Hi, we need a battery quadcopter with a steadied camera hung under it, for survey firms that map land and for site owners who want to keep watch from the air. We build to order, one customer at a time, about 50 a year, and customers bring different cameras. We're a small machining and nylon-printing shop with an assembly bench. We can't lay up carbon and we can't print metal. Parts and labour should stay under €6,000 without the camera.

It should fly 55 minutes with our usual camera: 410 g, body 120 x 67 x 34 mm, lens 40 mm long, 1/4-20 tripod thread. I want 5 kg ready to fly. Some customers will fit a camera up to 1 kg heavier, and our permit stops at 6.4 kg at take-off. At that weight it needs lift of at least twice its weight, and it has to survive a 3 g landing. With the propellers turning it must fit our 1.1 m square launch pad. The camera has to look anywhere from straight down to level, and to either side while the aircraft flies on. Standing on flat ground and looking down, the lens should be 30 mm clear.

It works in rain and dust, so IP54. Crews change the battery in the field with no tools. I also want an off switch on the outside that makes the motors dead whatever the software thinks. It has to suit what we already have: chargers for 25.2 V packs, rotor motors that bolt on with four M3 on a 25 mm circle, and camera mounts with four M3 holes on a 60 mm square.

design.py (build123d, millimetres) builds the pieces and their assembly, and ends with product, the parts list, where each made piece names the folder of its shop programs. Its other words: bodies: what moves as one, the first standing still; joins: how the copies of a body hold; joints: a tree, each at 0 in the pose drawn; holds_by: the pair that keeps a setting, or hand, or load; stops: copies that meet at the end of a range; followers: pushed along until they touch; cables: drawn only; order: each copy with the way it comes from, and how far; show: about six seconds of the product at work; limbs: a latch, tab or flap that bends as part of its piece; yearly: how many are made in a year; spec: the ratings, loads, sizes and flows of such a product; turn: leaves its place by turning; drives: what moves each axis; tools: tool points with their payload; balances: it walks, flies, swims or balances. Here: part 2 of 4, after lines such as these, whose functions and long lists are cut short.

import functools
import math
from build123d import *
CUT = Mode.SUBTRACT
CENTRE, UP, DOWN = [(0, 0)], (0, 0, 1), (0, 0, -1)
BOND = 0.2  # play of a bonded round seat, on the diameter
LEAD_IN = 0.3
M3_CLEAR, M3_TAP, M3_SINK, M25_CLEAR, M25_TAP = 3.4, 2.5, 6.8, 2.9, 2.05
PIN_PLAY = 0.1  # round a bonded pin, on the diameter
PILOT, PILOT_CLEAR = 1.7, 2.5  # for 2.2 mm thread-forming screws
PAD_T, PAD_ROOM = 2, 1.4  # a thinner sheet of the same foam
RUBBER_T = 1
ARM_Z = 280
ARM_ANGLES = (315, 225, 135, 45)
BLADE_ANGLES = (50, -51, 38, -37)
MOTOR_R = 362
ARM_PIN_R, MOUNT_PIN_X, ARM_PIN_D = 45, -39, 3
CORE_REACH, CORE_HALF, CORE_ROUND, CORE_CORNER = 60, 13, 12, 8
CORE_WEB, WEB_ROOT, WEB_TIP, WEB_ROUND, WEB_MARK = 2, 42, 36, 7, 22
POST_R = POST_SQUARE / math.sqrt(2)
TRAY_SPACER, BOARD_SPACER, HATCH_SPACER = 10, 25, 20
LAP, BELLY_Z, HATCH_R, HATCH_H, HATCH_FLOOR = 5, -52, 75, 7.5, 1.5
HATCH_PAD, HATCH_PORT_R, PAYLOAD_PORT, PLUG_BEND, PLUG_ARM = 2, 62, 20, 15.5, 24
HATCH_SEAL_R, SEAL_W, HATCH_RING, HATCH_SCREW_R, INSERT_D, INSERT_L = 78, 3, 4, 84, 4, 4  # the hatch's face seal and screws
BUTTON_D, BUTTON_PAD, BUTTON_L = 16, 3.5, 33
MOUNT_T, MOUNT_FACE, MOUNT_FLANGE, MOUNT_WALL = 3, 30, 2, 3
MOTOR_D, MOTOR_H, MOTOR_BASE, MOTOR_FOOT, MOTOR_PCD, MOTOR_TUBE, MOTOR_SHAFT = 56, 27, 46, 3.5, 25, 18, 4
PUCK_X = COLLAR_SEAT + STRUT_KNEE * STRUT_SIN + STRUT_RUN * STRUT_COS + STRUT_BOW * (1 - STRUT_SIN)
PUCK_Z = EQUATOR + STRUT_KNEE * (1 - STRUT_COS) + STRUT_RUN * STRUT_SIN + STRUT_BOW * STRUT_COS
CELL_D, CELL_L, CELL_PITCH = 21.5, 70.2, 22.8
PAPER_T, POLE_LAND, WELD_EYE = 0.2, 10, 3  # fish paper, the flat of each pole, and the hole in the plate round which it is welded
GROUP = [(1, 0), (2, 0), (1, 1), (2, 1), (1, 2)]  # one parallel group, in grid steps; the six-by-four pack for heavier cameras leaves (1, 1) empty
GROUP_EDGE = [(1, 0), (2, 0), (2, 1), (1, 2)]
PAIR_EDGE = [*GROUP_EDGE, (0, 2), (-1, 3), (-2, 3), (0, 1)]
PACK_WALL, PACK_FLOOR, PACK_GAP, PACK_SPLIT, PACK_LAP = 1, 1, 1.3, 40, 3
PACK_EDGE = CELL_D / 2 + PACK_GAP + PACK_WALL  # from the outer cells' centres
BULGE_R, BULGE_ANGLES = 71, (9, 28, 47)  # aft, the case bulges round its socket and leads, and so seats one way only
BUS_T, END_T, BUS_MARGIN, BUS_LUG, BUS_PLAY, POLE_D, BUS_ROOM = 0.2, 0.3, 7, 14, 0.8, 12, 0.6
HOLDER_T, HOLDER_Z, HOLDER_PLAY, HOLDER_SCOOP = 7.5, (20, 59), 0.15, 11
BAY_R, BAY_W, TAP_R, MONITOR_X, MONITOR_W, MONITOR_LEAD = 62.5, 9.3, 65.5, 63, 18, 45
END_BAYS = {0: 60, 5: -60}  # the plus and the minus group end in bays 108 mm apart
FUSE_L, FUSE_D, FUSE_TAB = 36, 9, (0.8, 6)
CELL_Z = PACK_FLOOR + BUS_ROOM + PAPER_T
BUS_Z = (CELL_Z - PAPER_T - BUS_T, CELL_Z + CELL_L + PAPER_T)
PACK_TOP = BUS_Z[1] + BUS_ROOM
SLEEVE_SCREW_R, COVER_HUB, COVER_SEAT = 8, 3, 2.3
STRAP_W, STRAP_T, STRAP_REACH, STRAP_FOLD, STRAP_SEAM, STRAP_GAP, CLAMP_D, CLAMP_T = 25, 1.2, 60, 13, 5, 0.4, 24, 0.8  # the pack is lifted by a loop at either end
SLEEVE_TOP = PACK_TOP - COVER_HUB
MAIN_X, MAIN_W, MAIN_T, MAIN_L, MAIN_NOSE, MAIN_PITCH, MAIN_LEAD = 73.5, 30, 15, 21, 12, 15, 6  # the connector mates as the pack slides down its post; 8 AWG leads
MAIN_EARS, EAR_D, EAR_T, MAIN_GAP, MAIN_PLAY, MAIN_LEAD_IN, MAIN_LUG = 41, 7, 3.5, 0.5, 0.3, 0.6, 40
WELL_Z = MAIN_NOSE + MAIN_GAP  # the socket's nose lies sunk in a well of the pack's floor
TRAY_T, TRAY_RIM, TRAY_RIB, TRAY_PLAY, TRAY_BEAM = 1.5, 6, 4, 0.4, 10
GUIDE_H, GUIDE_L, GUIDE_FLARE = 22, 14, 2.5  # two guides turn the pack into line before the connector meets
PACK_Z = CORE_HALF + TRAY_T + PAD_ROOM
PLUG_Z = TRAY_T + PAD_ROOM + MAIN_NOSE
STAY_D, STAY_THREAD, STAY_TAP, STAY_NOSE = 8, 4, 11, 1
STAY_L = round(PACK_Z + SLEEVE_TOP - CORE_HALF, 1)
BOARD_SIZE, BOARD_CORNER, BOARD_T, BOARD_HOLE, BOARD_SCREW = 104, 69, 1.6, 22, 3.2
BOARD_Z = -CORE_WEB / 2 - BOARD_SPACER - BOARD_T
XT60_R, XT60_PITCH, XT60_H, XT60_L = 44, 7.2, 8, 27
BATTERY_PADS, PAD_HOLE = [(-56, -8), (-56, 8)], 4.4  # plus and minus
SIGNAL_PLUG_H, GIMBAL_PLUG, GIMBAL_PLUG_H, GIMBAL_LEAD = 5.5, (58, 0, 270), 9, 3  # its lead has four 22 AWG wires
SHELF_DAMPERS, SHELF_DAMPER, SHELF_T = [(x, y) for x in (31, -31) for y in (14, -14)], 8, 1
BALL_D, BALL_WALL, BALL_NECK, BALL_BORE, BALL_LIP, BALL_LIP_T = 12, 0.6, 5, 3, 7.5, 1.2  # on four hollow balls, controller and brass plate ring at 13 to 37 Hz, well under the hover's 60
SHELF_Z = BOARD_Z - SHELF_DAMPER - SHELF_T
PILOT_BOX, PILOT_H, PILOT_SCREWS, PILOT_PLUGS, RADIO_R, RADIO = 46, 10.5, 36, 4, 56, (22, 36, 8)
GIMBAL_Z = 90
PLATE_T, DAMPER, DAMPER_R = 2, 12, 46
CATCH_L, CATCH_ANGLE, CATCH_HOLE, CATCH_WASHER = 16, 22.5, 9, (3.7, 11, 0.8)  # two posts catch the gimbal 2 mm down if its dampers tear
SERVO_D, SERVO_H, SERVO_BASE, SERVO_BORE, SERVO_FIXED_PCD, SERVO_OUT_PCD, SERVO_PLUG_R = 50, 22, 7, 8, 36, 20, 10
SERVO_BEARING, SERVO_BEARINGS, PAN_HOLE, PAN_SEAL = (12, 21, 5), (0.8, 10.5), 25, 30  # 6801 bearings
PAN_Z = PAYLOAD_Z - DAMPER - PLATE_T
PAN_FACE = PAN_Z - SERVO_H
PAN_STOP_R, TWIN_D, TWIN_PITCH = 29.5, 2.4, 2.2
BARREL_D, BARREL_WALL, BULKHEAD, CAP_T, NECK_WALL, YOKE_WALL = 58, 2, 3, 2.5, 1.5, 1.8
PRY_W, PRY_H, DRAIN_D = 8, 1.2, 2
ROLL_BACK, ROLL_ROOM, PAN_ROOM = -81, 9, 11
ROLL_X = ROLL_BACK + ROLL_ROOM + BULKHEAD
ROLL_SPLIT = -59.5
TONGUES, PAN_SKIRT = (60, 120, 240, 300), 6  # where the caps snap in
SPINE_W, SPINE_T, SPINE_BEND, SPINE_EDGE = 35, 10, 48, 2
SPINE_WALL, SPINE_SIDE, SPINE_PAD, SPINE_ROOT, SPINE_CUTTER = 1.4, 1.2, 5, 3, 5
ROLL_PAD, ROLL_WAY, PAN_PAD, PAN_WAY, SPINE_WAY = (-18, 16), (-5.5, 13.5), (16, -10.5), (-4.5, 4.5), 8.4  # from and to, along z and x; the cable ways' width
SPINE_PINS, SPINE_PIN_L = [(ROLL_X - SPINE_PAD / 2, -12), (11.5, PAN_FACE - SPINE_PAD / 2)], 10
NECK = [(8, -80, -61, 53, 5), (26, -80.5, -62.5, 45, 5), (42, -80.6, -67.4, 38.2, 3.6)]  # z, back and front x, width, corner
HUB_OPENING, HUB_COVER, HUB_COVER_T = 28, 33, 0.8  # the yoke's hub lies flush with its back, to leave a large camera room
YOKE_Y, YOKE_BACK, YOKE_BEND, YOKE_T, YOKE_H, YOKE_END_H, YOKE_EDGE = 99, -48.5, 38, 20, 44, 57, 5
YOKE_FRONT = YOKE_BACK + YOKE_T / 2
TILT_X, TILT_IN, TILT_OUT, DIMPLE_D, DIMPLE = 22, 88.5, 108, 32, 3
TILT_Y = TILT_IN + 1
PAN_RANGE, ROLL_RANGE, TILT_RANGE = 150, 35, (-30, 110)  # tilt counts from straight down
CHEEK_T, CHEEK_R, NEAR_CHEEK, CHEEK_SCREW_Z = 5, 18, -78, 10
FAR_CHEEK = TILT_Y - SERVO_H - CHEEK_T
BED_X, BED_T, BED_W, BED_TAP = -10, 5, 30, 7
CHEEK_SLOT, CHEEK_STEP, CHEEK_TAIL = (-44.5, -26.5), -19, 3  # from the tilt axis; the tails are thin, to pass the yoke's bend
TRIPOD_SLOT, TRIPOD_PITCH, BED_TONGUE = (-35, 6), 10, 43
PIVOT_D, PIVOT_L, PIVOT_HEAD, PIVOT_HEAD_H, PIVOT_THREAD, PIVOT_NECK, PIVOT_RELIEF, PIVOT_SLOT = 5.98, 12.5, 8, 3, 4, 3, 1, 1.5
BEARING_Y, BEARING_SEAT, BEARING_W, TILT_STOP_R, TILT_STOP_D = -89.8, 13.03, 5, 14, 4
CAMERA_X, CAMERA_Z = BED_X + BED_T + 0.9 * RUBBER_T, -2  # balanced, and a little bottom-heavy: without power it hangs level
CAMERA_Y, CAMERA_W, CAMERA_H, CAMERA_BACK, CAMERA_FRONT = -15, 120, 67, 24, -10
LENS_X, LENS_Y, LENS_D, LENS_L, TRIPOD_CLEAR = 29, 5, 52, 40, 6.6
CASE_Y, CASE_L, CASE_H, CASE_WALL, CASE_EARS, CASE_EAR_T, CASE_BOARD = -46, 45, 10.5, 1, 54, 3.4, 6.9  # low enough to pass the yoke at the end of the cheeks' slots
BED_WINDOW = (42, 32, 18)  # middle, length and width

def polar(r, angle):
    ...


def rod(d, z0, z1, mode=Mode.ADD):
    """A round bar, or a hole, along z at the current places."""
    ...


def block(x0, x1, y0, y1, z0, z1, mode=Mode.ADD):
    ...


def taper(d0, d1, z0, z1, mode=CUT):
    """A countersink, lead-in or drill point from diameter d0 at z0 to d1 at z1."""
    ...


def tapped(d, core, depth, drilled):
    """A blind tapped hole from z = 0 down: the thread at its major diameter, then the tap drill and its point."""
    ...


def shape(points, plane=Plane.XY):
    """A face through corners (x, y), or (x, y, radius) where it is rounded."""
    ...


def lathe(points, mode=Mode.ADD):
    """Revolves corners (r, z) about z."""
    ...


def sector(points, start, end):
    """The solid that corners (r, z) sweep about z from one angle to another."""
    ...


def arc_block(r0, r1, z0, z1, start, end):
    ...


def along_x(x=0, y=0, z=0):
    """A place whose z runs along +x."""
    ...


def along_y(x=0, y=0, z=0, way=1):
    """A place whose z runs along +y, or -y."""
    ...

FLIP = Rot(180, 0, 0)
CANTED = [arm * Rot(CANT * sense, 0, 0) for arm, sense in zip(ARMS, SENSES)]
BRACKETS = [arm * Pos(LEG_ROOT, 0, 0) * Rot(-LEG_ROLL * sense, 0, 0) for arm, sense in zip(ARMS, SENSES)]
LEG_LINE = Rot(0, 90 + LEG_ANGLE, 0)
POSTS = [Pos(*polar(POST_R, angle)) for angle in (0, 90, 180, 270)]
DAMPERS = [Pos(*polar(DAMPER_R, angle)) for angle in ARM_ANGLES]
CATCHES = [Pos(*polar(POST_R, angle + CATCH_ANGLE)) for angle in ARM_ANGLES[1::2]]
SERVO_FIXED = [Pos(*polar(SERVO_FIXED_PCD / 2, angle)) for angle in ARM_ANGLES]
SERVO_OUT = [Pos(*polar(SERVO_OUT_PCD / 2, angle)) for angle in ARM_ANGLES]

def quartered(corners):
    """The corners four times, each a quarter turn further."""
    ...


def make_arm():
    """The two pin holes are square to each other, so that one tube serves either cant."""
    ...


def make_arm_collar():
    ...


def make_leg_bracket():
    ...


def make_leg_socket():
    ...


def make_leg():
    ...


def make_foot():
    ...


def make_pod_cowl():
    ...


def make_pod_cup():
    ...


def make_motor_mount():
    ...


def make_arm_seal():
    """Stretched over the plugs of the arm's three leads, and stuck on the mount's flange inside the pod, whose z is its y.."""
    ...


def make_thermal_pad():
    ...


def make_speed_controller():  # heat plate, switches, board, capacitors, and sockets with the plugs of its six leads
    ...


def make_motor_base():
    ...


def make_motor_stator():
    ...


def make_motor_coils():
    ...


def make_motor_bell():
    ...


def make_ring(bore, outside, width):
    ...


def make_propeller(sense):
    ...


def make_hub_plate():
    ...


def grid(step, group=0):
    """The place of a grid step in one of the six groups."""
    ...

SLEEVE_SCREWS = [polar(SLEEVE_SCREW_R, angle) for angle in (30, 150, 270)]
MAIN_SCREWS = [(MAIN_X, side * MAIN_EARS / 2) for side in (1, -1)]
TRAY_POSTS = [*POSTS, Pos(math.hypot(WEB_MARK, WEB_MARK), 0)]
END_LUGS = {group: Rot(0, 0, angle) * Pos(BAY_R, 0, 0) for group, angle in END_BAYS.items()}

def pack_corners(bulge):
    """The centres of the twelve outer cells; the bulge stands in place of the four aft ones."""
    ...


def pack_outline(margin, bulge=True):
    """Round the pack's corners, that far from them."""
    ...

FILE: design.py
def sleeve_outline(play=0):
    """The tube round the post, with a lobe for each of the cover's screws."""
    with BuildSketch(mode=Mode.PRIVATE) as outline:
        Circle(STAY_D / 2 + 1.5 + play)
        for end in SLEEVE_SCREWS:
            SlotCenterPoint(Vector(end) / 2, end, 5 + 2 * play)
    return outline.face()


def bus_outline(group, play=0):
    """The plate that joins that group to the next."""
    with BuildSketch(mode=Mode.PRIVATE) as outline:
        add(shape([grid(step, group) for step in PAIR_EDGE]))
        offset(amount=BUS_MARGIN + play)
    return outline.face()


def end_outline(group, play=0):
    """The plate of the plus or the minus group, with its lug."""
    lug = END_LUGS[group].position
    root = min((Vector(grid(step, group)) for step in GROUP[-2:]), key=lambda cell: (cell - lug).length)
    with BuildSketch(mode=Mode.PRIVATE) as outline:
        add(shape([grid(step, group) for step in GROUP_EDGE]))
        offset(amount=BUS_MARGIN + play)
        SlotCenterPoint((root + lug) / 2, lug, BUS_LUG + 2 * play)
    return outline.face()


def layer(face, z0, z1, mode=Mode.ADD):
    extrude(Pos(0, 0, z0) * face, z1 - z0, dir=UP, mode=mode)


def main_outline(more=0):
    """The section of the battery's connector, grown by more."""
    with BuildSketch(mode=Mode.PRIVATE) as outline:
        SlotOverall(MAIN_W + 2 * more, MAIN_T + 2 * more, rotation=90)
    return outline.face()


def main_mouth(z, way, more):
    """A lead-in from that section at z, widening along way."""
    return Solid.make_loft([(Pos(0, 0, z + way * rise) * main_outline(more + rise)).outer_wire() for rise in (0, MAIN_LEAD_IN)], ruled=True)


def pack_guide(side):
    """Stands against the flat shoulder of the pack's bulge, and flares at its top."""
    start, end = (Vector(x, side * y) for x, y in pack_corners(True)[len(BULGE_ANGLES) - 1:][:2])
    along, seat = (end - start).normalized(), PACK_EDGE + TRAY_PLAY
    back = seat + GUIDE_FLARE + 0.8
    section = [(seat, 0), (seat + 2, 0), (back, GUIDE_H - 2 * GUIDE_FLARE), (back, GUIDE_H), (seat + GUIDE_FLARE, GUIDE_H), (seat, GUIDE_H - 2 * GUIDE_FLARE)]
    return Solid.extrude(shape(section, Plane(start, x_dir=along.cross(Vector(UP)) * side, z_dir=-along * side)), along * GUIDE_L)


def make_battery_tray():
    """The plug stands on two beams, which a pair of spacers holds to the core.."""
    seat, sole = PACK_EDGE + TRAY_PLAY, CORE_WEB / 2 + TRAY_SPACER - CORE_HALF
    root, tip = Vector(TRAY_POSTS[-1].position.X - 5, 3.5), Vector(MAIN_X - EAR_D / 2 - 1, MAIN_EARS / 2 - 1)
    span, knee = (tip - root).length, POST_R + 5 - root.X
    with BuildPart() as tray:
        layer(pack_outline(seat + PACK_WALL), 0, TRAY_T + TRAY_RIM)
        layer(pack_outline(seat), TRAY_T, TRAY_T + TRAY_RIM, CUT)
        chamfer(tray.faces().sort_by(Axis.Z)[-1].inner_wires()[0].edges(), 0.4)
        add([pack_guide(1), pack_guide(-1)])
        for start in range(45, 315, 45):
            add(arc_block(16, POST_R - 7, 0, TRAY_T, start + 11, start + 34), mode=CUT)
            add(arc_block(POST_R + 10, POST_R + 22, 0, TRAY_T, start + 9, start + 36), mode=CUT)
        with PolarLocations(0, 3, 90, 270):
            block(POST_R + 3.5, BAY_R + 8, -1, 1, -TRAY_RIB, 0)
        for side in (1, -1):
            start, way = Vector(root.X, side * root.Y), Vector(tip.X - root.X, side * (tip.Y - root.Y))
            extrude(shape([(0, 0), (0, -TRAY_BEAM), (knee, -TRAY_BEAM), (span, -TRAY_RIB), (span, 0)], Plane(start, x_dir=way, z_dir=way.cross(Vector(UP)))), 1, both=True)
        bend = root + (tip - root) * (knee / span)
        layer(shape([(root.X, -root.Y), (bend.X, -bend.Y), (bend.X, bend.Y), (root.X, root.Y)]), sole, 0)
        with Locations(*TRAY_POSTS):
            rod(9.5, sole, 0)
        with Locations(*MAIN_SCREWS):
            rod(EAR_D + 3, PLUG_Z - MAIN_L + EAR_T, 0)
        with Locations(*TRAY_POSTS, *MAIN_SCREWS):
            Hole(M3_CLEAR / 2)
            taper(M3_SINK, 0, TRAY_T, TRAY_T - M3_SINK / 2)
        layer(Pos(MAIN_X, 0) * main_outline(BOND), -TRAY_RIB, TRAY_T, CUT)
        Hole(STAY_D / 2 + 0.3)
        with PolarLocations(ARM_PIN_R, 4, 45):  # over the ends of the arms' pins
            Hole(ARM_PIN_D)
    return tray.part


def make_battery_pad():
    with BuildPart() as pad:
        rod(2 * POST_R + 18, 0, PAD_T)
        Hole(POST_R - 6)
        with Locations(*POSTS):
            Hole(M3_SINK / 2)
    return pad.part


def make_battery_post():
    r = STAY_D / 2
    with BuildPart() as post:
        lathe([(0, 0), (r - LEAD_IN, 0), (r, LEAD_IN), (r, STAY_L - STAY_NOSE), (r - STAY_NOSE, STAY_L), (0, STAY_L)])
        with Locations(FLIP, Pos(0, 0, STAY_L)):
            tapped(STAY_THREAD, 3.3, STAY_TAP, STAY_TAP + 3)
    return post.part


def air_slots(z):
    with PolarLocations(0, 3, 120, 180), GridLocations(0, 7, 1, 4):
        block(BAY_R, MAIN_X + 5, -1.5, 1.5, z - 11, z + 11, CUT)


def make_battery_tub():
    """The cells stand on its floor, in which each plate has a pocket of its own.."""
    with BuildPart() as tub:
        layer(pack_outline(PACK_EDGE), 0, PACK_SPLIT)
        chamfer(tub.edges().group_by(Axis.Z)[0], 0.6)
        layer(pack_outline(PACK_EDGE + PACK_WALL + BOND), PACK_SPLIT - 2, PACK_SPLIT + PACK_LAP)
        layer(pack_outline(PACK_EDGE + BOND), PACK_SPLIT, PACK_SPLIT + PACK_LAP, CUT)
        layer(pack_outline(PACK_EDGE - PACK_WALL), CELL_Z - PAPER_T, PACK_SPLIT, CUT)
        for group in (0, 2, 4):
            layer(bus_outline(group, BUS_PLAY), PACK_FLOOR, CELL_Z, CUT)
        air_slots(PACK_SPLIT / 2)
        layer(Pos(MAIN_X, 0) * main_outline(MAIN_PLAY + PACK_WALL + 0.2), PACK_FLOOR, WELL_Z)
        with Locations(*MAIN_SCREWS):
            rod(6, PACK_FLOOR, WELL_Z)
            block(0, EAR_D + 0.5, -0.6, 0.6, PACK_FLOOR, WELL_Z)
            rod(PILOT, WELL_Z - 7.5, WELL_Z, CUT)
        layer(Pos(MAIN_X, 0) * main_outline(MAIN_PLAY), 0, WELL_Z, CUT)
        add(Pos(MAIN_X, 0) * main_mouth(MAIN_LEAD_IN, -1, MAIN_PLAY), mode=CUT)
        layer(sleeve_outline(), 0, SLEEVE_TOP)
        Hole(STAY_D / 2 + 0.3)
        taper(STAY_D + 2, STAY_D + 0.6, 0, 0.7)
        with Locations(*SLEEVE_SCREWS):
            rod(PILOT, SLEEVE_TOP - 10, SLEEVE_TOP, CUT)
    return tub.part


def make_battery_cover():
    """Walls 4 mm wide stand between the pockets of its four plates.."""
    top = PACK_TOP + PACK_FLOOR
    with BuildPart() as cover:
        layer(pack_outline(PACK_EDGE), PACK_SPLIT, top)
        chamfer(cover.edges().group_by(Axis.Z)[-1], 0.6)
        layer(pack_outline(PACK_EDGE - PACK_WALL), PACK_SPLIT, BUS_Z[1], CUT)
        for pocket in (bus_outline(1, BUS_PLAY), bus_outline(3, BUS_PLAY), *[end_outline(group, BUS_PLAY) for group in END_BAYS]):
            layer(pocket, BUS_Z[1], PACK_TOP, CUT)
        air_slots((PACK_SPLIT + top) / 2)
        layer(sleeve_outline(), SLEEVE_TOP, top)
        rod(2 * STAY_THREAD + 0.6, SLEEVE_TOP + COVER_SEAT, top, CUT)
        Hole(STAY_THREAD / 2 + 0.25)
        with Locations(*SLEEVE_SCREWS):
            Hole(PILOT_CLEAR / 2)
    return cover.part


def make_battery_strap():
    """Webbing, flat on the cover: a single layer under its clamp, and a sewn loop at either end."""
    half, top = STRAP_W / 2, 2 * STRAP_T + STRAP_GAP
    with BuildPart() as strap:
        block(-STRAP_REACH, STRAP_REACH, -half, half, 0, STRAP_T)
        for side in (1, -1):
            block(side * STRAP_FOLD, side * STRAP_REACH, -half, half, 0, top)
            block(side * (STRAP_FOLD + STRAP_SEAM), side * (STRAP_REACH - STRAP_T), -STRAP_W, STRAP_W, STRAP_T, top - STRAP_T, CUT)
        Hole(STAY_THREAD + 0.5)
        with Locations(*SLEEVE_SCREWS):
            Hole(PILOT_CLEAR / 2)
    return strap.part


def make_strap_clamp():
    """Spreads the heads of the cover's screws over the webbing."""
    with BuildPart() as clamp:
        rod(CLAMP_D, 0, CLAMP_T)
        Hole(STAY_THREAD + 0.5)
        with Locations(*SLEEVE_SCREWS):
            Hole(PILOT_CLEAR / 2)
    return clamp.part


def cell_sheet(margin, hole, socket):
    """The section of the block of cells: a hole at each, and notches for the fuse, the monitor and the leads; it keeps that far from the socket."""
    with BuildSketch(mode=Mode.PRIVATE) as sheet:
        add(pack_outline(margin, bulge=False))
        add(Pos(MAIN_X, 0) * main_outline(socket), mode=CUT)
        with Locations(*[grid(step, group) for group in range(6) for step in GROUP]):
            Circle(hole / 2, mode=CUT)
        add(sleeve_outline(HOLDER_PLAY), mode=CUT)
        with PolarLocations(BAY_R + 5, 6):
            SlotCenterToCenter(10, BAY_W, mode=CUT)
        with PolarLocations(TAP_R + 5, 6, 30):
            SlotCenterToCenter(10, 2, mode=CUT)
    return sheet.face()


def make_cell_holder():
    with BuildPart() as holder:
        layer(cell_sheet(PACK_EDGE - PACK_WALL - HOLDER_PLAY, CELL_D + 2 * HOLDER_PLAY, MAIN_PLAY), 0, HOLDER_T)
        with PolarLocations(BAY_R + HOLDER_SCOOP, 5, 60, 300):  # every bay but the monitor's is scooped out, to save weight
            Hole(HOLDER_SCOOP)
        block(MONITOR_X - 0.7, MONITOR_X + 0.7, -MONITOR_W / 2 - 0.1, MONITOR_W / 2 + 0.1, 0, HOLDER_T, CUT)
    return holder.part


def make_cell_insulator():
    """Fish paper between the cells' cans and the plates."""
    with BuildPart() as insulator:
        layer(cell_sheet(CELL_D / 2, POLE_D, 2 * PACK_WALL), 0, PAPER_T)
    return insulator.part


def make_cell():
    with BuildPart() as cell:
        rod(CELL_D, 0, CELL_L)
        add(arc_block(POLE_LAND / 2, POLE_D / 2, CELL_L - 1, CELL_L, 0, 360), mode=CUT)
        rod(POLE_LAND, -PAPER_T, CELL_L + PAPER_T)
    return cell.part


def cell_places(group):
    return [Pos(*grid(step, group)) for step in GROUP]


def make_bus_plate(group=None):
    """The plate that joins two groups, or that ends one at its fuse or lead."""
    with BuildPart() as plate:
        with BuildSketch():
            add(bus_outline(0) if group is None else end_outline(group))
            with Locations(*[place for each in ((0, 1) if group is None else [group]) for place in cell_places(each)]):
                Circle(WELD_EYE / 2, mode=CUT)
            if group == 0:
                with Locations(END_LUGS[0]):
                    SlotCenterToCenter(FUSE_TAB[1] - 0.4, FUSE_TAB[0] + 0.6, rotation=90, mode=CUT)
        extrude(amount=BUS_T if group is None else END_T)
    return plate.part


def make_battery_fuse():
    """Hangs from z = 0, where the shoulders of its upper tab meet the plus plate.."""
    thick, wide = FUSE_TAB[0] / 2, FUSE_TAB[1] / 2
    with BuildPart() as fuse:
        block(-thick, thick, -wide, wide, -FUSE_L, END_T + 0.2)
        block(-thick, thick, -wide - 1.2, wide + 1.2, -FUSE_L / 4, 0)
        rod(FUSE_D, -0.75 * FUSE_L, -FUSE_L / 4)
    return fuse.part


def main_ears(z, hole):
    with BuildSketch(Plane.XY.offset(z), mode=Mode.PRIVATE) as ears:
        SlotCenterToCenter(MAIN_EARS, EAR_D, rotation=90)
        with GridLocations(0, MAIN_EARS, 1, 2):
            Circle(hole / 2, mode=CUT)
    return ears.sketch


def make_battery_socket():  # screwed into the pack; z = 0 is its shoulder, and its leads lie crosswise in two lugs
    lug, nose = MAIN_LUG - WELL_Z, MAIN_LEAD_IN - MAIN_NOSE
    with BuildPart() as socket:
        layer(main_outline(), 0, MAIN_L)
        extrude(main_ears(0, PILOT_CLEAR), EAR_T, dir=UP)
        layer(main_outline(-1.3), nose, 0)
        add(main_mouth(-MAIN_NOSE, 1, -1.3 - MAIN_LEAD_IN))
        block(2, MAIN_T, -1.6, 1.6, -MAIN_NOSE, 0, CUT)  # the key
        with GridLocations(0, MAIN_PITCH, 1, 2):
            rod(7, -MAIN_NOSE, 0, CUT)
            rod(6, MAIN_L, lug)
            with Locations(along_y(z=lug)):
                rod(MAIN_LEAD + 2, -4, 4)
    return socket.part


def make_battery_plug():  # screwed to the tray, on the power board's leads; z = 0 is the mouth of its shroud
    with BuildPart() as plug:
        layer(main_outline(), -MAIN_L, 0)
        chamfer(plug.edges().group_by(Axis.Z)[-1], MAIN_LEAD_IN)
        extrude(main_ears(-MAIN_L, 3), EAR_T, dir=UP)
        layer(main_outline(-1.3), -MAIN_NOSE, 0, CUT)
        block(2.1, MAIN_T / 2 - 1, -1.5, 1.5, -MAIN_NOSE, -1)
        with GridLocations(0, MAIN_PITCH, 1, 2):
            rod(7, -MAIN_NOSE, -1)
    return plug.part


def make_battery_monitor():
    with BuildPart() as monitor:
        block(-0.6, 0.6, -MONITOR_W / 2, MONITOR_W / 2, 0, 44)
        with Locations((0, 0, 10), (0, 0, MONITOR_LEAD - HOLDER_Z[0]), (0, 0, 38)):
            Box(4, 8, 7)
    return monitor.part


# ---- Avionics

def board_outline():
    """A square across the arms, its corners clipped."""
    clip = BOARD_SIZE / math.sqrt(2) - BOARD_CORNER
    return quartered([(BOARD_CORNER, -clip), (BOARD_CORNER, clip)])


def make_power_board():
    with BuildPart() as board:
        extrude(shape(board_outline()), BOARD_T)
        Hole(BOARD_HOLE / 2)
        with Locations(*POSTS):
            Hole(BOARD_SCREW / 2)
        with Locations(*SHELF_DAMPERS):
            Hole(BALL_NECK / 2)
        with Locations(*BATTERY_PADS):
            Hole(PAD_HOLE / 2)
        with PolarLocations(XT60_R, 4, 45), GridLocations(0, XT60_PITCH, 1, 2):
            Hole(2.7 / 2)
    return board.part


def make_drive_plug():  # XT60 board socket with its plug, facing +x under the board
    with BuildPart() as plug:
        block(-2, XT60_L - 4, -7.75, 7.75, -XT60_H, 0)
        chamfer(plug.edges().filter_by(Axis.X).group_by(Axis.Y)[-1], 2.5)  # the key
        with Locations(along_x(0, XT60_PITCH / 2, -XT60_H / 2), along_x(0, -XT60_PITCH / 2, -XT60_H / 2)):
            rod(4.2, XT60_L - 4, XT60_L)
    return plug.part


def make_signal_plug():  # JST-GH, six ways, with its plug
    with BuildPart() as plug:
        block(-5.4, 5.4, -2.1, 2.1, -SIGNAL_PLUG_H, 0)
        block(-2, 2, 2.1, 3, -SIGNAL_PLUG_H, -1.5)  # the latch
    return plug.part


def make_gimbal_plug():  # CLIK-Mate 2.0, six ways, with its plug
    with BuildPart() as plug:
        block(-8, 8, -3.5, 3.5, -GIMBAL_PLUG_H, 0)
        block(-3, 3, 3.5, 4.5, -GIMBAL_PLUG_H, -4)  # the latch
    return plug.part


def make_damper_ball():
    """A hollow silicone ball from z = 0 down."""
    lip, neck, middle = BALL_LIP / 2, BALL_NECK / 2, -SHELF_DAMPER / 2
    with BuildPart() as ball:
        with BuildSketch(Plane.XZ):
            with Locations((0, middle)):
                SlotOverall(BALL_D, SHELF_DAMPER - 2)
                Rectangle(BALL_NECK + 1, SHELF_DAMPER)
                SlotOverall(BALL_D - 2 * BALL_WALL, SHELF_DAMPER - 2 - 2 * BALL_WALL, mode=CUT)
            split(bisect_by=Plane.YZ)
        revolve(axis=Axis.Z)
        for place, panel in ((Location(), BOARD_T), (Pos(0, 0, -SHELF_DAMPER) * FLIP, SHELF_T)):
            with Locations(place):
                rod(2 * lip, -0.5, 0)
                rod(2 * neck, 0, panel)
                rod(2 * lip, panel, panel + BALL_LIP_T / 2)
                taper(2 * lip, 2 * neck, panel + BALL_LIP_T / 2, panel + BALL_LIP_T, Mode.ADD)
        Hole(BALL_BORE / 2)
    return ball.part


def make_avionics_plate():  # brass, for its weight
    with BuildPart() as plate:
        with BuildSketch() as outline:
            Rectangle(PILOT_BOX, PILOT_BOX)
            Rectangle(PILOT_BOX + 27, PILOT_BOX - 7)
            fillet(outline.vertices(), 1.5)
            Circle(BOARD_HOLE / 2 + 1, mode=CUT)
            with Locations(*SHELF_DAMPERS):
                Circle(BALL_NECK / 2, mode=CUT)
            with GridLocations(PILOT_SCREWS, PILOT_SCREWS, 2, 2):
                Circle(1.4, mode=CUT)
        extrude(amount=SHELF_T)
    return plate.part


def make_flight_controller():
    with BuildPart() as case:
        with BuildSketch():
            RectangleRounded(PILOT_BOX, PILOT_BOX, 4)
        extrude(amount=-PILOT_H)
        chamfer(case.edges().group_by(Axis.Z)[0], 1.5)
        with PolarLocations(PILOT_BOX / 2, 4):  # latching plugs along all four sides
            block(0, PILOT_PLUGS, -14, 14, 2 - PILOT_H, -3)
        with GridLocations(PILOT_SCREWS, PILOT_SCREWS, 2, 2):
            rod(2.5, -6, 0, CUT)
    return case.part


def make_radio():
    with BuildPart() as radio:
        with BuildSketch():
            RectangleRounded(*RADIO[:2], 2)
        extrude(amount=RADIO[2])
        chamfer(radio.edges().group_by(Axis.Z)[-1], 1)
    return radio.part


def make_aerial():  # SMA bulkhead stub
    with BuildPart() as aerial:
        lathe([(0, 7), (3.175, 7), (3.175, 0), (4.8, 0), (4.8, -8), (4, -10), (3.4, -30, 2.5), (0, -30)])
    return aerial.part


def make_arming_button():  # with its light ring and five tabs
    r, back = BUTTON_D / 2, 7 - BUTTON_L
    with BuildPart() as button:
        lathe([(0, back), (r - 1, back), (r - 1, -15), (r, -15), (r, 0), (r + 1, 0), (r + 1, 1.2), (r + 0.2, 2),
               (7.2, 2), (7.2, 1.75), (6, 1.75), (6, 2.3, 0.25), (0, 2.3)])
        with Locations((-4, 0), (0, 0), (4, 0), (0, -4), (0, 4)):
            block(-0.25, 0.25, -1.4, 1.4, -BUTTON_L, back)
    return button.part


def make_vent():
    with BuildPart() as vent:
        lathe([(0, 6), (4, 6), (4, 0), (6, 0), (6, -3.5, 1), (0, -3.5)])
        rod(4, -1, 6, CUT)
    return vent.part


def make_payload_socket():  # M8 A, four ways, in an M10 x 0.75 shell
    with BuildPart() as socket:
        lathe([(0, 15), (2.4, 15), (2.4, 12), (5, 12), (5, 0), (6.5, 0), (6.5, -3), (4, -3), (4, 4), (0, 4)])
    return socket.part


def make_payload_plug():  # M8 A, angled toward -x; z = 0 is the panel
    with BuildPart() as plug:
        lathe([(0, 3.5), (4, 3.5), (4, -3), (5, -3), (5, -7.5), (6.25, -7.5), (6.25, -PLUG_BEND - 6.25, 5), (0, -PLUG_BEND - 6.25)])
        with Locations(along_x(z=-PLUG_BEND)):
            rod(12, 10 - PLUG_ARM, -2)
            rod(11, -PLUG_ARM, -2)
    return plug.part


# ---- Gimbal

def star(arms, width, hub):
    """A round hub with arms out to the places given."""
    with BuildSketch() as outline:
        Circle(hub / 2)
        for end in arms:
            SlotCenterPoint(end.position / 2, end.position, width)
        fillet(outline.vertices().filter_by(lambda v: abs(Vector(v).length - hub / 2) < 0.01), 3)
    return outline.face()


def make_payload_plate():
    with BuildPart() as plate:
        extrude(shape(quartered([(POST_R + 7, 0, 8), (*polar(DAMPER_R + 7.5, 45), 8)])), PLATE_T)
        Hole(POST_R - 6)
        with Locations(*POSTS, *DAMPERS, *CATCHES):
            Hole(M3_CLEAR / 2)
    return plate.part


def make_gimbal_plate():
    with BuildPart() as plate:
        extrude(star([*DAMPERS, Pos(PAN_STOP_R, 0)], 12, SERVO_D + 4), PLATE_T, dir=(0, 0, 1))
        along, across = polar(POST_R, CATCH_ANGLE)
        with BuildSketch(), PolarLocations(along, 2, 45):  # a tab for each catch
            Rectangle(CATCH_HOLE + 6, across, align=(Align.CENTER, Align.MIN))
            with Locations((0, across)):
                Circle(CATCH_HOLE / 2 + 3)
        extrude(amount=PLATE_T)
        with Locations(*CATCHES):
            Hole(CATCH_HOLE / 2)
        Hole(PAN_HOLE / 2)
        with Locations(*SERVO_FIXED, *DAMPERS, Pos(PAN_STOP_R, 0)):
            Hole(M3_CLEAR / 2)
    return plate.part


def make_pan_seal():
    """Keeps the rain off the pan motor's plug and out of its shaft.."""
    with BuildPart() as seal:
        with BuildSketch():
            Circle(PAN_SEAL / 2)
            SlotCenterToCenter(2 * TWIN_PITCH, TWIN_D, rotation=90, mode=CUT)
            with Locations((0, SERVO_PLUG_R)):
                Circle(TWIN_D / 2, mode=CUT)
        extrude(amount=RUBBER_T)
    return seal.part


def make_damper():
    """A waisted silicone mount from z = 0 down, tapped M3 at both ends.."""
    r = DAMPER / 2
    with BuildPart() as damper:
        lathe([(0, 0), (r, 0), (r, -1.5), (r - 1.2, -r, r), (r, 1.5 - DAMPER), (r, -DAMPER), (0, -DAMPER)])
        rod(3, -DAMPER, 5 - DAMPER, CUT)
        rod(3, -5, 0, CUT)
    return damper.part


def make_servo_base():  # holds the encoder and the driver
    (bore, outside, width), (low, high) = SERVO_BEARING, SERVO_BEARINGS
    with BuildPart() as base:
        lathe([(bore / 2 + 0.2, 0), (SERVO_D / 2 - 0.5, 0), (SERVO_D / 2, 0.5), (SERVO_D / 2, SERVO_BASE), (12, SERVO_BASE), (12, high + width),
               (outside / 2 - 1, high + width), (outside / 2 - 1, low), (bore / 2 + 0.2, low)])
        for z in SERVO_BEARINGS:
            rod(outside, z, z + width, CUT)
        with Locations(*SERVO_FIXED):
            rod(3, 0, 6, CUT)
        block(-3, 3, SERVO_PLUG_R - 1.8, SERVO_PLUG_R + 1.8, -1, 0)  # its plug
    return base.part


def make_servo_coils():
    with BuildPart() as coils:
        lathe([(12, 9), (14, 9), (14, 8), (20.5, 8), (20.5, 9), (21.5, 9), (21.5, 17), (20.5, 17), (20.5, 19), (14, 19), (14, 15), (12, 15)])
        with PolarLocations(19, 12):
            block(-4, 4, -0.6, 0.6, 0, SERVO_H, CUT)
    return coils.part


def make_servo_rotor():
    r, bore, shaft = SERVO_D / 2, SERVO_BORE / 2, SERVO_BEARING[0] / 2 - 0.02
    with BuildPart() as rotor:
        lathe([(bore, 1), (shaft, 1), (shaft, 16), (13, 16), (13, 20), (22, 20), (22, SERVO_BASE + 0.5),
               (r, SERVO_BASE + 0.5), (r, SERVO_H - 0.5), (r - 0.5, SERVO_H), (bore, SERVO_H)])
        with Locations(*SERVO_OUT):
            rod(3, SERVO_H - 5.6, SERVO_H, CUT)
    return rotor.part


def barrel(room, length, holes=(), opening=0, seat=1, notch=0):
    """A joint's barrel from its cap's face at z = 0: a room with a pocket for each of the cap's tongues, a bulkhead, and the motor's register and bore."""
    r, inner, face = BARREL_D / 2, BARREL_D / 2 - BARREL_WALL, room + BULKHEAD
    with BuildPart() as form:
        rod(BARREL_D, 0, length)
        lathe([(0, 0), (inner + 0.6, 0), (inner, 0.8), (inner, room), (0, room)], CUT)
        for angle in TONGUES:
            add(arc_block(inner - 1, inner + 0.8, 6.2, 8.7, angle - 11, angle + 11), mode=CUT)
        with Locations(Rot(0, 0, notch)):  # at the bottom, to pry the cap off and to drain
            block(inner - 1, r, -PRY_W / 2, PRY_W / 2, 0, PRY_H, CUT)
        if seat:
            rod(SERVO_D + 0.3, face, face + seat, CUT)
        if length > face + seat:
            rod(SERVO_D + 2, face + seat, length, CUT)
        if holes:
            Hole(opening / 2)
            with Locations(*holes):
                Hole(M3_CLEAR / 2)
    return form.part


def fit_barrel(place, room, length, *more, **named):
    """Clears the limb from a barrel's place and puts the barrel there."""
    with Locations(place):
        rod(BARREL_D - 1, 0, length, CUT)
        add(barrel(room, length, *more, **named))


PAN_CAP = Pos(0, 0, PAN_FACE - BULKHEAD - PAN_ROOM)
ROLL_CAP = along_x(ROLL_BACK)
YOKE_HUB = Pos(YOKE_FRONT, 0, 0) * Rot(0, -90, 0)
FAR_CAP, NEAR_CAP = along_y(TILT_X, TILT_OUT, way=-1), along_y(TILT_X, -TILT_OUT)
FIXED_OPENING, OUT_OPENING = 2 * SERVO_PLUG_R + 7, SERVO_BORE + 3


def spine_outline():
    """The pan arm seen from the side, as corners (x, z)."""
    back, under, corner = ROLL_X - SPINE_T, PAN_FACE - SPINE_T, SPINE_EDGE + 0.5
    return [(back, ROLL_PAD[0], corner), (back, PAN_FACE, SPINE_BEND), (PAN_PAD[0], PAN_FACE, corner),
            (PAN_PAD[0], under, corner), (ROLL_X, under, SPINE_BEND), (ROLL_X, ROLL_PAD[0], corner)]


def spine_flanks():
    """The two sides of its hollow, each from the roll end to the pan end: along the roll pad and the inner wall, and along the outer wall and the pan pad."""
    back, under, past, ramp, bend = ROLL_X - SPINE_T, PAN_FACE - SPINE_T, SPINE_CUTTER, 5, SPINE_CUTTER / 2 + 0.5
    low, high = ROLL_PAD[1], PAN_PAD[1]
    inner = [(ROLL_X - SPINE_PAD, ROLL_PAD[0] - past), (ROLL_X - SPINE_PAD, low), (ROLL_X - SPINE_ROOT, low + ramp, bend), (ROLL_X - SPINE_ROOT, low + 2 * ramp),
             (ROLL_X - SPINE_WALL, low + 3 * ramp, bend), (ROLL_X - SPINE_WALL, under + SPINE_WALL, SPINE_BEND + SPINE_WALL), (high - ramp, under + SPINE_WALL), (high - ramp, under - past)]
    outer = [(back - past, low + ramp), (back + SPINE_WALL, low + ramp), (back + SPINE_WALL, PAN_FACE - SPINE_WALL, SPINE_BEND - SPINE_WALL), (high - 3 * ramp, PAN_FACE - SPINE_WALL, bend),
             (high - 2 * ramp, PAN_FACE - SPINE_ROOT), (high - ramp, PAN_FACE - SPINE_ROOT, bend), (high, PAN_FACE - SPINE_PAD), (PAN_PAD[0] + past, PAN_FACE - SPINE_PAD)]
    return inner, outer

def make_pan_arm(side):
    """One half of the box, on that side of y = 0. The halves are pinned and bonded along their seam, and each is screwed to both motors."""
    (inner, outer), half, way = spine_flanks(), SPINE_W / 2, (0, side, 0)
    hollow = [*inner, (outer[-1][0], inner[-1][1]), *outer[::-1], (outer[0][0], inner[0][1])]
    with BuildPart() as arm:
        extrude(shape(spine_outline(), Plane.XZ), half, dir=way)
        fillet(arm.edges().group_by(Axis.Y)[-(side > 0)], SPINE_EDGE)
        extrude(shape(hollow, Plane.XZ), half - SPINE_SIDE, dir=way, mode=CUT)
        block(ROLL_X - SPINE_PAD, ROLL_X, -SPINE_WAY / 2, SPINE_WAY / 2, *ROLL_WAY, CUT)
        block(*PAN_WAY, -SPINE_WAY / 2, SPINE_WAY / 2, PAN_FACE - SPINE_PAD, PAN_FACE, CUT)
        for place, holes in ((along_x(ROLL_X), SERVO_FIXED), (Pos(0, 0, PAN_FACE), SERVO_OUT)):
            with Locations(place), Locations(*holes):
                rod(M3_CLEAR, -SPINE_PAD, 0, CUT)
        with Locations(*[along_y(x, 0, z, side) for x, z in SPINE_PINS]):
            rod(ARM_PIN_D + PIN_PLAY, 0, SPINE_PIN_L / 2 + 0.5, CUT)
    return arm.part


def neck_form(wall):
    """Narrows from the roll barrel up to the pan arm."""
    return Solid.make_loft([Pos((back + front) / 2, 0, z) * RectangleRounded(front - back - 2 * wall, width - 2 * wall, corner - wall, mode=Mode.PRIVATE).wire()
                            for z, back, front, width, corner in NECK])


def make_roll_shroud():
    """Slides up over the arm's roll end and is glued there."""
    outside, inside = neck_form(0), neck_form(NECK_WALL).split(Plane.XY.offset(NECK[-1][0] - 6), Keep.BOTTOM)
    with BuildPart() as shroud:
        add(outside)
        add(inside, mode=CUT)
        fit_barrel(ROLL_CAP, ROLL_ROOM, ROLL_SPLIT - 0.5 - ROLL_BACK)
        with BuildSketch(Plane.XY.offset(ROLL_PAD[0] - BOND)):  # the arm's seat
            with Locations((ROLL_X - SPINE_T / 2, 0)):
                RectangleRounded(SPINE_T + 2 * BOND, SPINE_W + 2 * BOND, SPINE_EDGE + BOND)
        extrude(amount=PAN_FACE, mode=CUT)
        with Locations(along_x()):  # stop lug
            add(arc_block(SERVO_D / 2 + 1, BARREL_D / 2, ROLL_SPLIT - 0.5, ROLL_SPLIT + 4, -8, 8))
    return shroud.part


def make_pan_shroud():
    """Slides back over the arm's pan end and is glued there.."""
    with BuildPart() as shroud:
        with Locations(PAN_CAP):
            add(barrel(PAN_ROOM, PAN_ROOM + BULKHEAD + PAN_SKIRT))
        with BuildSketch(Plane.YZ.offset(PAN_PAD[0] + BOND)):  # the arm's seat, deeper below for its bend
            with Locations((0, PAN_FACE + BOND)):
                RectangleRounded(SPINE_W + 2 * BOND, SPINE_T + 1.2, SPINE_EDGE + BOND, align=(Align.CENTER, Align.MAX))
        extrude(amount=-BARREL_D, mode=CUT)
        add(arc_block(SERVO_D / 2 + 1, BARREL_D / 2, PAN_FACE + PAN_SKIRT, PAN_Z - 4, 164, 196))  # stop lug
    return shroud.part


def yoke_form(wall):
    """The U, whose arms grow taller toward the barrels at their ends."""
    knee = YOKE_BACK + YOKE_BEND
    low, tall = (Plane.YZ * RectangleRounded(YOKE_T - 2 * wall, height - 2 * wall, YOKE_EDGE - wall).face() for height in (YOKE_H, YOKE_END_H))
    with BuildPart() as form:
        with BuildLine() as path:
            bend = JernArc((knee, -YOKE_Y), (-1, 0), YOKE_BEND, -90)
            back = Line(bend @ 1, (YOKE_BACK, YOKE_Y - YOKE_BEND))
            JernArc(back @ 1, back % 1, YOKE_BEND, -90)
        sweep(Pos(knee, -YOKE_Y) * low, path.wire())
        for y in (YOKE_Y, -YOKE_Y):
            loft([Pos(knee, y) * low, Pos(TILT_X, y) * tall], ruled=True)
    return form.part


def yoke_hub():
    """A drum from the yoke's front face at z = 0, solid round the screws' well. Behind it lie the rotor's register and bore."""
    face, length = YOKE_FRONT - ROLL_X - SERVO_H, YOKE_FRONT - ROLL_SPLIT - 0.5
    with BuildPart() as hub:
        rod(BARREL_D, 0, length)
        rod(HUB_COVER + 2 * BOND, 0, HUB_COVER_T, CUT)
        rod(HUB_OPENING, 0, face - BULKHEAD, CUT)
        rod(SERVO_D + 0.3, face, face + 1, CUT)
        rod(SERVO_D + 2, face + 1, length, CUT)
        Hole(OUT_OPENING / 2)
        with Locations(*SERVO_OUT):
            Hole(M3_CLEAR / 2)
    return hub.part


def make_yoke():
    outside, inside, hub, length = yoke_form(0), yoke_form(YOKE_WALL), yoke_hub(), TILT_OUT - TILT_IN
    with BuildPart() as yoke:
        add(outside)
        add(inside, mode=CUT)
        with Locations(FAR_CAP, NEAR_CAP):
            rod(BARREL_D + 0.4, -CAP_T, 0, CUT)
        with Locations(YOKE_HUB):
            rod(BARREL_D - 1, 0, YOKE_T + 1, CUT)
            add(hub)
        fit_barrel(FAR_CAP, length - BULKHEAD - 1, length, SERVO_FIXED, FIXED_OPENING, notch=270)
        fit_barrel(NEAR_CAP, length - BULKHEAD, length, seat=0, notch=90)
        with Locations(along_y(TILT_X)):  # seat of the 686 bearing and the slot of the tilt stop
            rod(18, BEARING_Y - BEARING_W, -TILT_IN)
            rod(BEARING_SEAT, BEARING_Y - BEARING_W, BEARING_Y, CUT)
            taper(BEARING_SEAT + 0.8, BEARING_SEAT, BEARING_Y - BEARING_W, BEARING_Y - BEARING_W + 0.4)
            rod(11.5, BEARING_Y, -TILT_IN, CUT)
            add(arc_block(TILT_STOP_R - 2.6, TILT_STOP_R + 2.6, -TILT_IN - BULKHEAD, -TILT_IN, -TILT_RANGE[1] - 11, 11 - TILT_RANGE[0]), mode=CUT)
        block(ROLL_X + SERVO_H + BULKHEAD, YOKE_FRONT - YOKE_WALL, -30, 30, -4.5, 4.5, CUT)  # cable and powder ports
        with GridLocations(0, 2 * YOKE_Y + 4, 1, 2):
            block(TILT_X - 30, TILT_X - 20, -4.5, 4.5, -7, 7, CUT)
        with Locations((TILT_X - 21, 0)), GridLocations(0, 2 * YOKE_Y, 1, 2):
            rod(DRAIN_D, -BARREL_D / 2, -YOKE_H / 2 + 1, CUT)
        with Locations(along_x()):  # notch of the roll stop
            add(arc_block(SERVO_D / 2, BARREL_D / 2 + 1, ROLL_SPLIT, ROLL_SPLIT + 4.7, -ROLL_RANGE - 9.5, ROLL_RANGE + 9.5), mode=CUT)
    return yoke.part


def make_hub_cover():
    with BuildPart() as cover:
        rod(HUB_COVER, 0, HUB_COVER_T)
        with Locations((-HUB_COVER / 2, 0)):  # at the bottom, for a blade
            Hole(1.5)
    return cover.part


def make_joint_cap(dimple=0):
    r, spigot = BARREL_D / 2, BARREL_D / 2 - BARREL_WALL - 0.25
    crown = [(0, dimple - CAP_T), (DIMPLE_D / 2 - dimple, dimple - CAP_T, 2), (DIMPLE_D / 2, -CAP_T, 1)] if dimple else [(0, -CAP_T)]
    floor = [(DIMPLE_D / 2 + 0.6, 1.3 - CAP_T), (DIMPLE_D / 2 - dimple + 0.6, dimple + 1.3 - CAP_T), (0, dimple + 1.3 - CAP_T)] if dimple else [(0, 1.3 - CAP_T)]
    with BuildPart() as cap:
        lathe([*crown, (r, -CAP_T, 2), (r, 0), (spigot - 0.9, 0), (spigot - 0.9, 1.3 - CAP_T), *floor])
        for angle, following in zip(TONGUES, [*TONGUES[1:], TONGUES[0] + 360]):  # snap tongues, ramped both ways so that the cap pries off
            add(sector([(spigot - 0.9, 0), (spigot - 0.1, 0), (spigot - 0.1, 5.9), (spigot + 0.8, 6.8), (spigot + 0.8, 7.1), (spigot - 0.1, 8.6), (spigot - 0.9, 8.6)],
                       angle - 9, angle + 9))
            add(arc_block(spigot - 0.9, spigot, 0, 1.5, angle + 12, following - 12))
    return cap.part


CHEEK_SCREWS = [(BED_X + BED_T / 2 - TILT_X, side * CHEEK_SCREW_Z) for side in (1, -1)]


def cheek_slots():
    return [(sum(CHEEK_SLOT) / 2, y) for _, y in CHEEK_SCREWS], CHEEK_SLOT[1] - CHEEK_SLOT[0]


def cheek_blank():
    (middles, travel), back = cheek_slots(), CHEEK_SLOT[0] - 4
    with BuildPart() as cheek:
        with BuildSketch():
            Circle(CHEEK_R)
            add(shape([(back, -BED_W / 2, 6), (0, -BED_W / 2), (0, BED_W / 2), (back, BED_W / 2, 6)]))
            with Locations(*middles):
                SlotCenterToCenter(travel, M25_CLEAR, mode=CUT)
        extrude(amount=CHEEK_T)
        block(back, CHEEK_STEP, -CHEEK_R, CHEEK_R, CHEEK_TAIL, CHEEK_T, CUT)
    return cheek.part


def make_drive_cheek():
    blank = cheek_blank()
    with BuildPart() as cheek:
        add(blank)
        Hole(SERVO_BORE / 2)
        with Locations(*SERVO_OUT):
            Hole(M3_CLEAR / 2)
    return cheek.part


def make_cable_bush():
    r = SERVO_BORE / 2
    with BuildPart() as bush:
        lathe([(r - 1, -1, 0.4), (r + 1.5, -1), (r + 1.5, 0), (r + 0.2, 0), (r + 0.2, CHEEK_T - 1), (r - 0.2, CHEEK_T + 1), (r - 1, CHEEK_T + 1)])
    return bush.part


def make_idler_cheek():
    blank = cheek_blank()
    with BuildPart() as cheek:
        add(blank)
        Hole(PIVOT_THREAD / 2)
        with Locations((TILT_STOP_R, 0)):
            Hole((TILT_STOP_D + PIN_PLAY) / 2)
    return cheek.part


def tripod_slots():
    with BuildSketch(mode=Mode.PRIVATE) as slots:
        with Locations((sum(TRIPOD_SLOT) / 2, LENS_Y)), GridLocations(0, TRIPOD_PITCH, 1, 3):
            SlotCenterToCenter(TRIPOD_SLOT[1] - TRIPOD_SLOT[0], TRIPOD_CLEAR)
    return slots.sketch


def bed_tongue():
    """The corners of the plate's rear edge where it runs out round the slots.."""
    half = TRIPOD_PITCH + 8
    return [(-BED_W / 2, LENS_Y + half + 8, 4), (-BED_TONGUE, LENS_Y + half, 5), (-BED_TONGUE, LENS_Y - half, 5), (-BED_W / 2, LENS_Y - half - 8, 4)]


def make_camera_plate():
    """Lies flat with its length along y; the camera stands on its top, held by a 1/4-20 UNC tripod screw."""
    middle, length, width = BED_WINDOW
    with BuildPart() as plate:
        extrude(shape([(-BED_W / 2, NEAR_CHEEK), (BED_W / 2, NEAR_CHEEK), (BED_W / 2, FAR_CHEEK), (-BED_W / 2, FAR_CHEEK), *bed_tongue()]), BED_T)
        with BuildSketch():
            add(tripod_slots())
            with Locations((0, middle)):
                RectangleRounded(width, length, 4)
        extrude(amount=BED_T, mode=CUT)
        with Locations((0, CASE_Y)), GridLocations(0, CASE_EARS, 1, 2):
            Hole(3 / 2)
        with Locations(along_y(0, FAR_CHEEK, BED_T / 2), along_y(0, NEAR_CHEEK, BED_T / 2, -1)), GridLocations(2 * CHEEK_SCREW_Z, 0, 2, 1):
            tapped(2.5, M25_TAP, BED_TAP, BED_TAP + 2)
    return plate.part


def make_camera_pad():
    """Keeps the camera from turning on its screw.."""
    with BuildPart() as pad:
        with BuildSketch():
            add(shape([(-BED_W / 2, CASE_Y, 3), (BED_W / 2, CASE_Y, 3), (BED_W / 2, bed_tongue()[1][1], 3), *bed_tongue()[1:]]))
            add(tripod_slots(), mode=CUT)
        extrude(amount=RUBBER_T)
    return pad.part


def make_tilt_pivot():
    r, head, thread, top = PIVOT_D / 2, PIVOT_HEAD / 2, PIVOT_THREAD / 2, PIVOT_L + PIVOT_HEAD_H
    with BuildPart() as pivot:
        lathe([(0, -CHEEK_T), (thread - 0.5, -CHEEK_T), (thread, 0.5 - CHEEK_T), (thread, -PIVOT_RELIEF),
               (PIVOT_NECK / 2, -PIVOT_RELIEF), (PIVOT_NECK / 2, 0), (r - LEAD_IN, 0), (r, LEAD_IN),
               (r, PIVOT_L), (head, PIVOT_L), (head, top - LEAD_IN), (head - LEAD_IN, top), (0, top)])
        block(-head, head, -PIVOT_SLOT / 2, PIVOT_SLOT / 2, top - PIVOT_SLOT, top, CUT)
    return pivot.part


CASE_SCREWS = [(9, -15), (-9, -15), (0, 6)]
LEAD_X, CASE_LEAD = 8.5, CASE_BOARD - CASE_H - 2
GROMMETS = [along_y(side * LEAD_X, CASE_L / 2, CASE_LEAD) for side in (1, -1)]


def make_controller_case():
    """Its ears meet the camera plate at z = 0, and its rim sinks into the gasket there."""
    with BuildPart() as case:
        with BuildSketch(Plane.XY.offset(-PAD_ROOM)):
            RectangleRounded(BED_W, CASE_L, 3)
        extrude(amount=PAD_ROOM - CASE_H)
        fillet(case.edges().group_by(Axis.Z)[0], 1.5)
        with BuildSketch():
            SlotCenterToCenter(CASE_EARS, 9, rotation=90)
        extrude(amount=-CASE_EAR_T)
        block(-BED_W / 2, BED_W / 2, -CASE_L / 2 - 0.3, CASE_L / 2 + 0.3, -PAD_ROOM, 0, CUT)
        with BuildSketch():
            RectangleRounded(BED_W - 2 * CASE_WALL, CASE_L - 2 * CASE_WALL, 2)
        extrude(amount=CASE_WALL - CASE_H, mode=CUT)
        with GridLocations(0, CASE_EARS, 1, 2):
            Hole(M3_CLEAR / 2)
        with Locations(*CASE_SCREWS):
            rod(5, CASE_WALL - CASE_H, CASE_BOARD - CASE_H)
            rod(PILOT, CASE_WALL - CASE_H, CASE_BOARD - CASE_H, CUT)
        with Locations(*GROMMETS):
            rod(4, -CASE_WALL, 0, CUT)
    return case.part


def make_case_gasket():
    with BuildPart() as gasket:
        with BuildSketch():
            RectangleRounded(BED_W, CASE_L, 3)
            RectangleRounded(BED_W - 6, CASE_L - 6, 1, mode=CUT)
        extrude(amount=PAD_T)
    return gasket.part


def make_grommet():
    with BuildPart() as grommet:
        lathe([(1.25, 1.2), (3.25, 1.2, 0.6), (3.25, 0), (2, 0), (2, -1), (3.25, -1), (3.25, -2.2, 0.6), (1.25, -2.2)])
    return grommet.part


def make_gimbal_controller():  # board with its inertial sensor and two plugs, which hang between the case's bosses
    with BuildPart() as board:
        block(-13, 13, -19, 19, 0, 1.2)
        block(-5, 5, -10, 0, -1.4, 0)
        with GridLocations(2 * LEAD_X, 0, 2, 1):
            block(-2.4, 2.4, 11, 18, -4.2, 0)
        with Locations(*CASE_SCREWS):
            Hole(PILOT_CLEAR / 2)
    return board.part


def make_camera():
    """Stands on x = 0, its lens toward -z and its grip toward -y."""
    near, far = CAMERA_Y - CAMERA_W / 2, CAMERA_Y + CAMERA_W / 2
    with BuildPart() as camera:
        plan = [(near, CAMERA_BACK, 9), (near, CAMERA_FRONT - 11, 9), (near + 28, CAMERA_FRONT - 11, 7),
                (near + 32, CAMERA_FRONT, 3), (far, CAMERA_FRONT, 5), (far, CAMERA_BACK, 5)]
        extrude(shape(plan, Plane.YZ), CAMERA_H)
        chamfer(camera.edges().group_by(Axis.X)[-1], 1.5)
        block(4, CAMERA_H - 12, far - 80, far - 6, CAMERA_BACK, CAMERA_BACK + 2.5)  # screen
        block(CAMERA_H - 10, CAMERA_H - 2, far - 30, far - 6, CAMERA_BACK, CAMERA_BACK + 6)  # eyepiece
        block(CAMERA_H / 2, CAMERA_H - 5, near + 9, near + 17, CAMERA_BACK, CAMERA_BACK + 1.5)  # thumb rest
        with Locations((16, near + 24)):
            rod(18, CAMERA_BACK, CAMERA_BACK + 1.5)
        with Locations(along_x(CAMERA_H, near + 16, 12), along_x(CAMERA_H, near + 38, 12)):
            rod(17, 0, 2)
        with Locations((LENS_X, LENS_Y)):
            rod(LENS_D + 2, CAMERA_FRONT - 4, CAMERA_FRONT)
            rod(LENS_D - 3, CAMERA_FRONT - LENS_L, CAMERA_FRONT)
            rod(LENS_D, CAMERA_FRONT - LENS_L + 5, CAMERA_FRONT - 14)
            taper(LENS_D - 8, LENS_D - 20, CAMERA_FRONT - LENS_L, CAMERA_FRONT - LENS_L + 4)
        with Locations(along_x(0, LENS_Y)):
            rod(6.35, 0, 6, CUT)
    return camera.part


# ---- Standard parts

def make_screw(kind, d, length):
    """Origin under the head; a countersunk screw's at its top."""
    with BuildPart() as screw:
        rod(d, -length, 0)
        if kind == "ISO10642":
            taper(d, 2.24 * d, -0.62 * d, 0, Mode.ADD)
            top = 0
        else:
            across, top, edge = {"ISO4762": (1.83 * d, d, 0.3), "ISO7380": (1.9 * d, 0.55 * d, 0.45 * d), "TAPPING": (1.9 * d, 0.83 * d, 0.35 * d)}[kind]
            lathe([(0, 0), (across / 2, 0), (across / 2, top, edge), (0, top)])
        with BuildSketch(Plane.XY.offset(top)):
            if kind == "TAPPING":
                Rectangle(d, 0.5)
                Rectangle(0.5, d)
            else:
                RegularPolygon(d / 3, 6, major_radius=False)
        extrude(amount=-0.4 * d, mode=CUT)
    return screw.part


def make_thumb_screw(d, length, head, height):
    with BuildPart() as screw:
        lathe([(0, -length), (d / 2, -length), (d / 2, 0), (d, 0), (d, height - 3.5), (head / 2, height - 3.5), (head / 2, height, 0.6), (0, height)])
    return screw.part


def make_camera_screw():
    with BuildPart() as screw:
        lathe([(0, -10), (6.35 / 2, -10), (6.35 / 2, 0), (6, 0), (6, 2.5, 0.8), (0, 2.5)])
        with BuildSketch(Plane.XY.offset(2.5)):
            RegularPolygon(2, 6, major_radius=False)
        extrude(amount=-3, mode=CUT)
    return screw.part


def make_hexagon(d, flats, height, deep=0, stud=0):
    """A nut, or a spacer with a thread that deep in its top end; with a stud, that stands below z = 0."""
    with BuildPart() as nut:
        with BuildSketch():
            RegularPolygon(flats / 2, 6, major_radius=False)
        extrude(amount=height)
        rod(d, height - (deep or height), height, CUT)
        if stud:
            rod(d, -stud, 0)
    return nut.part


def make_insert():
    with BuildPart() as insert:
        rod(INSERT_D, -INSERT_L, 0)
        Hole(3 / 2)
    return insert.part


def make_dowel(d, length):
    with BuildPart() as dowel:
        rod(d, 0, length)
        chamfer(dowel.edges().filter_by(GeomType.CIRCLE), LEAD_IN)
    return dowel.part


def make_o_ring(bore, cord):
    with BuildPart() as ring:
        Torus((bore + cord) / 2, cord / 2)
    return ring.part


# ---- Places

BODY = Pos(0, 0, ARM_Z)
PODS = [BODY * arm * Pos(MOTOR_R, 0, 0) for arm in CANTED]
MOTORS = [pod * Pos(0, 0, MOUNT_T) for pod in PODS]
BELLS = [motor * Rot(0, 0, blade - arm) for motor, blade, arm in zip(MOTORS, BLADE_ANGLES, ARM_ANGLES)]
HUBS = [bell * Pos(0, 0, MOTOR_H) for bell in BELLS]
LEGS = [BODY * bracket * LEG_LINE for bracket in BRACKETS]
PUCK = BODY * Pos(PUCK_X, 0, PUCK_Z)
TRAY = BODY * Pos(0, 0, CORE_HALF) * Rot(0, 0, 180)
PACK = BODY * Pos(0, 0, PACK_Z) * Rot(0, 0, 180)
BOARD, SHELF, HATCH = BODY * Pos(0, 0, BOARD_Z), BODY * Pos(0, 0, SHELF_Z), BODY * Pos(0, 0, BELLY_Z)
GIMBAL = Pos(0, 0, GIMBAL_Z)
PAN_MOTOR = GIMBAL * Pos(0, 0, PAN_Z) * Rot(0, 180, 0)
ROLL_MOTOR = GIMBAL * along_x(ROLL_X) * Rot(0, 0, 90)
TILT_MOTOR = GIMBAL * along_y(TILT_X, TILT_Y, way=-1)
SERVOS = [PAN_MOTOR, ROLL_MOTOR, TILT_MOTOR]
DRIVE_CHEEK = GIMBAL * along_y(TILT_X, FAR_CHEEK)
IDLER_CHEEK = GIMBAL * along_y(TILT_X, NEAR_CHEEK, way=-1)
BED = GIMBAL * along_x(BED_X)
CASE = BED * Pos(0, CASE_Y, 0)
CAMERA = GIMBAL * Pos(CAMERA_X, 0, CAMERA_Z)

if __name__ == "__main__":
    arm, collar, bracket, socket, leg, foot = make_arm(), make_arm_collar(), make_leg_bracket(), make_leg_socket(), make_leg(), make_foot()
    mount, arm_seal, cowl, cup, esc, thermal_pad = make_motor_mount(), make_arm_seal(), make_pod_cowl(), make_pod_cup(), make_speed_controller(), make_thermal_pad()
    base, stator, coils, bell, bearing = make_motor_base(), make_motor_stator(), make_motor_coils(), make_motor_bell(), make_ring(MOTOR_SHAFT + 0.04, 9, 4)
    left, right, hub_plate = make_propeller(1), make_propeller(-1), make_hub_plate()
    cell, holder, insulator, bus = make_cell(), make_cell_holder(), make_cell_insulator(), make_bus_plate()
    servo_base, servo_coils, servo_rotor, servo_bearing = make_servo_base(), make_servo_coils(), make_servo_rotor(), make_ring(*SERVO_BEARING)
    plain_cap, dimpled_cap, damper, ball = make_joint_cap(), make_joint_cap(DIMPLE), make_damper(), make_damper_ball()
    drive_plug, signal_plug, radio, aerial = make_drive_plug(), make_signal_plug(), make_radio(), make_aerial()
    m3x6, m3x8, m3x10, m3x12, m3x14 = (make_screw("ISO7380", 3, length) for length in (6, 8, 10, 12, 14))
    sunk6, sunk8 = (make_screw("ISO10642", 3, length) for length in (6, 8))
    tapping6, tapping9, tapping13 = (make_screw("TAPPING", 2.2, length) for length in (6.5, 9.5, 13))
    m25x5, cap8, cheek_screw = make_screw("ISO7380", 2.5, 5), make_screw("ISO4762", 3, 8), make_screw("ISO4762", 2.5, 8)
    nut, arm_pin, aerial_nut = make_hexagon(3, 5.5, 2.4), make_dowel(ARM_PIN_D, 2 * CORE_HALF), make_hexagon(6.35, 8, 2)
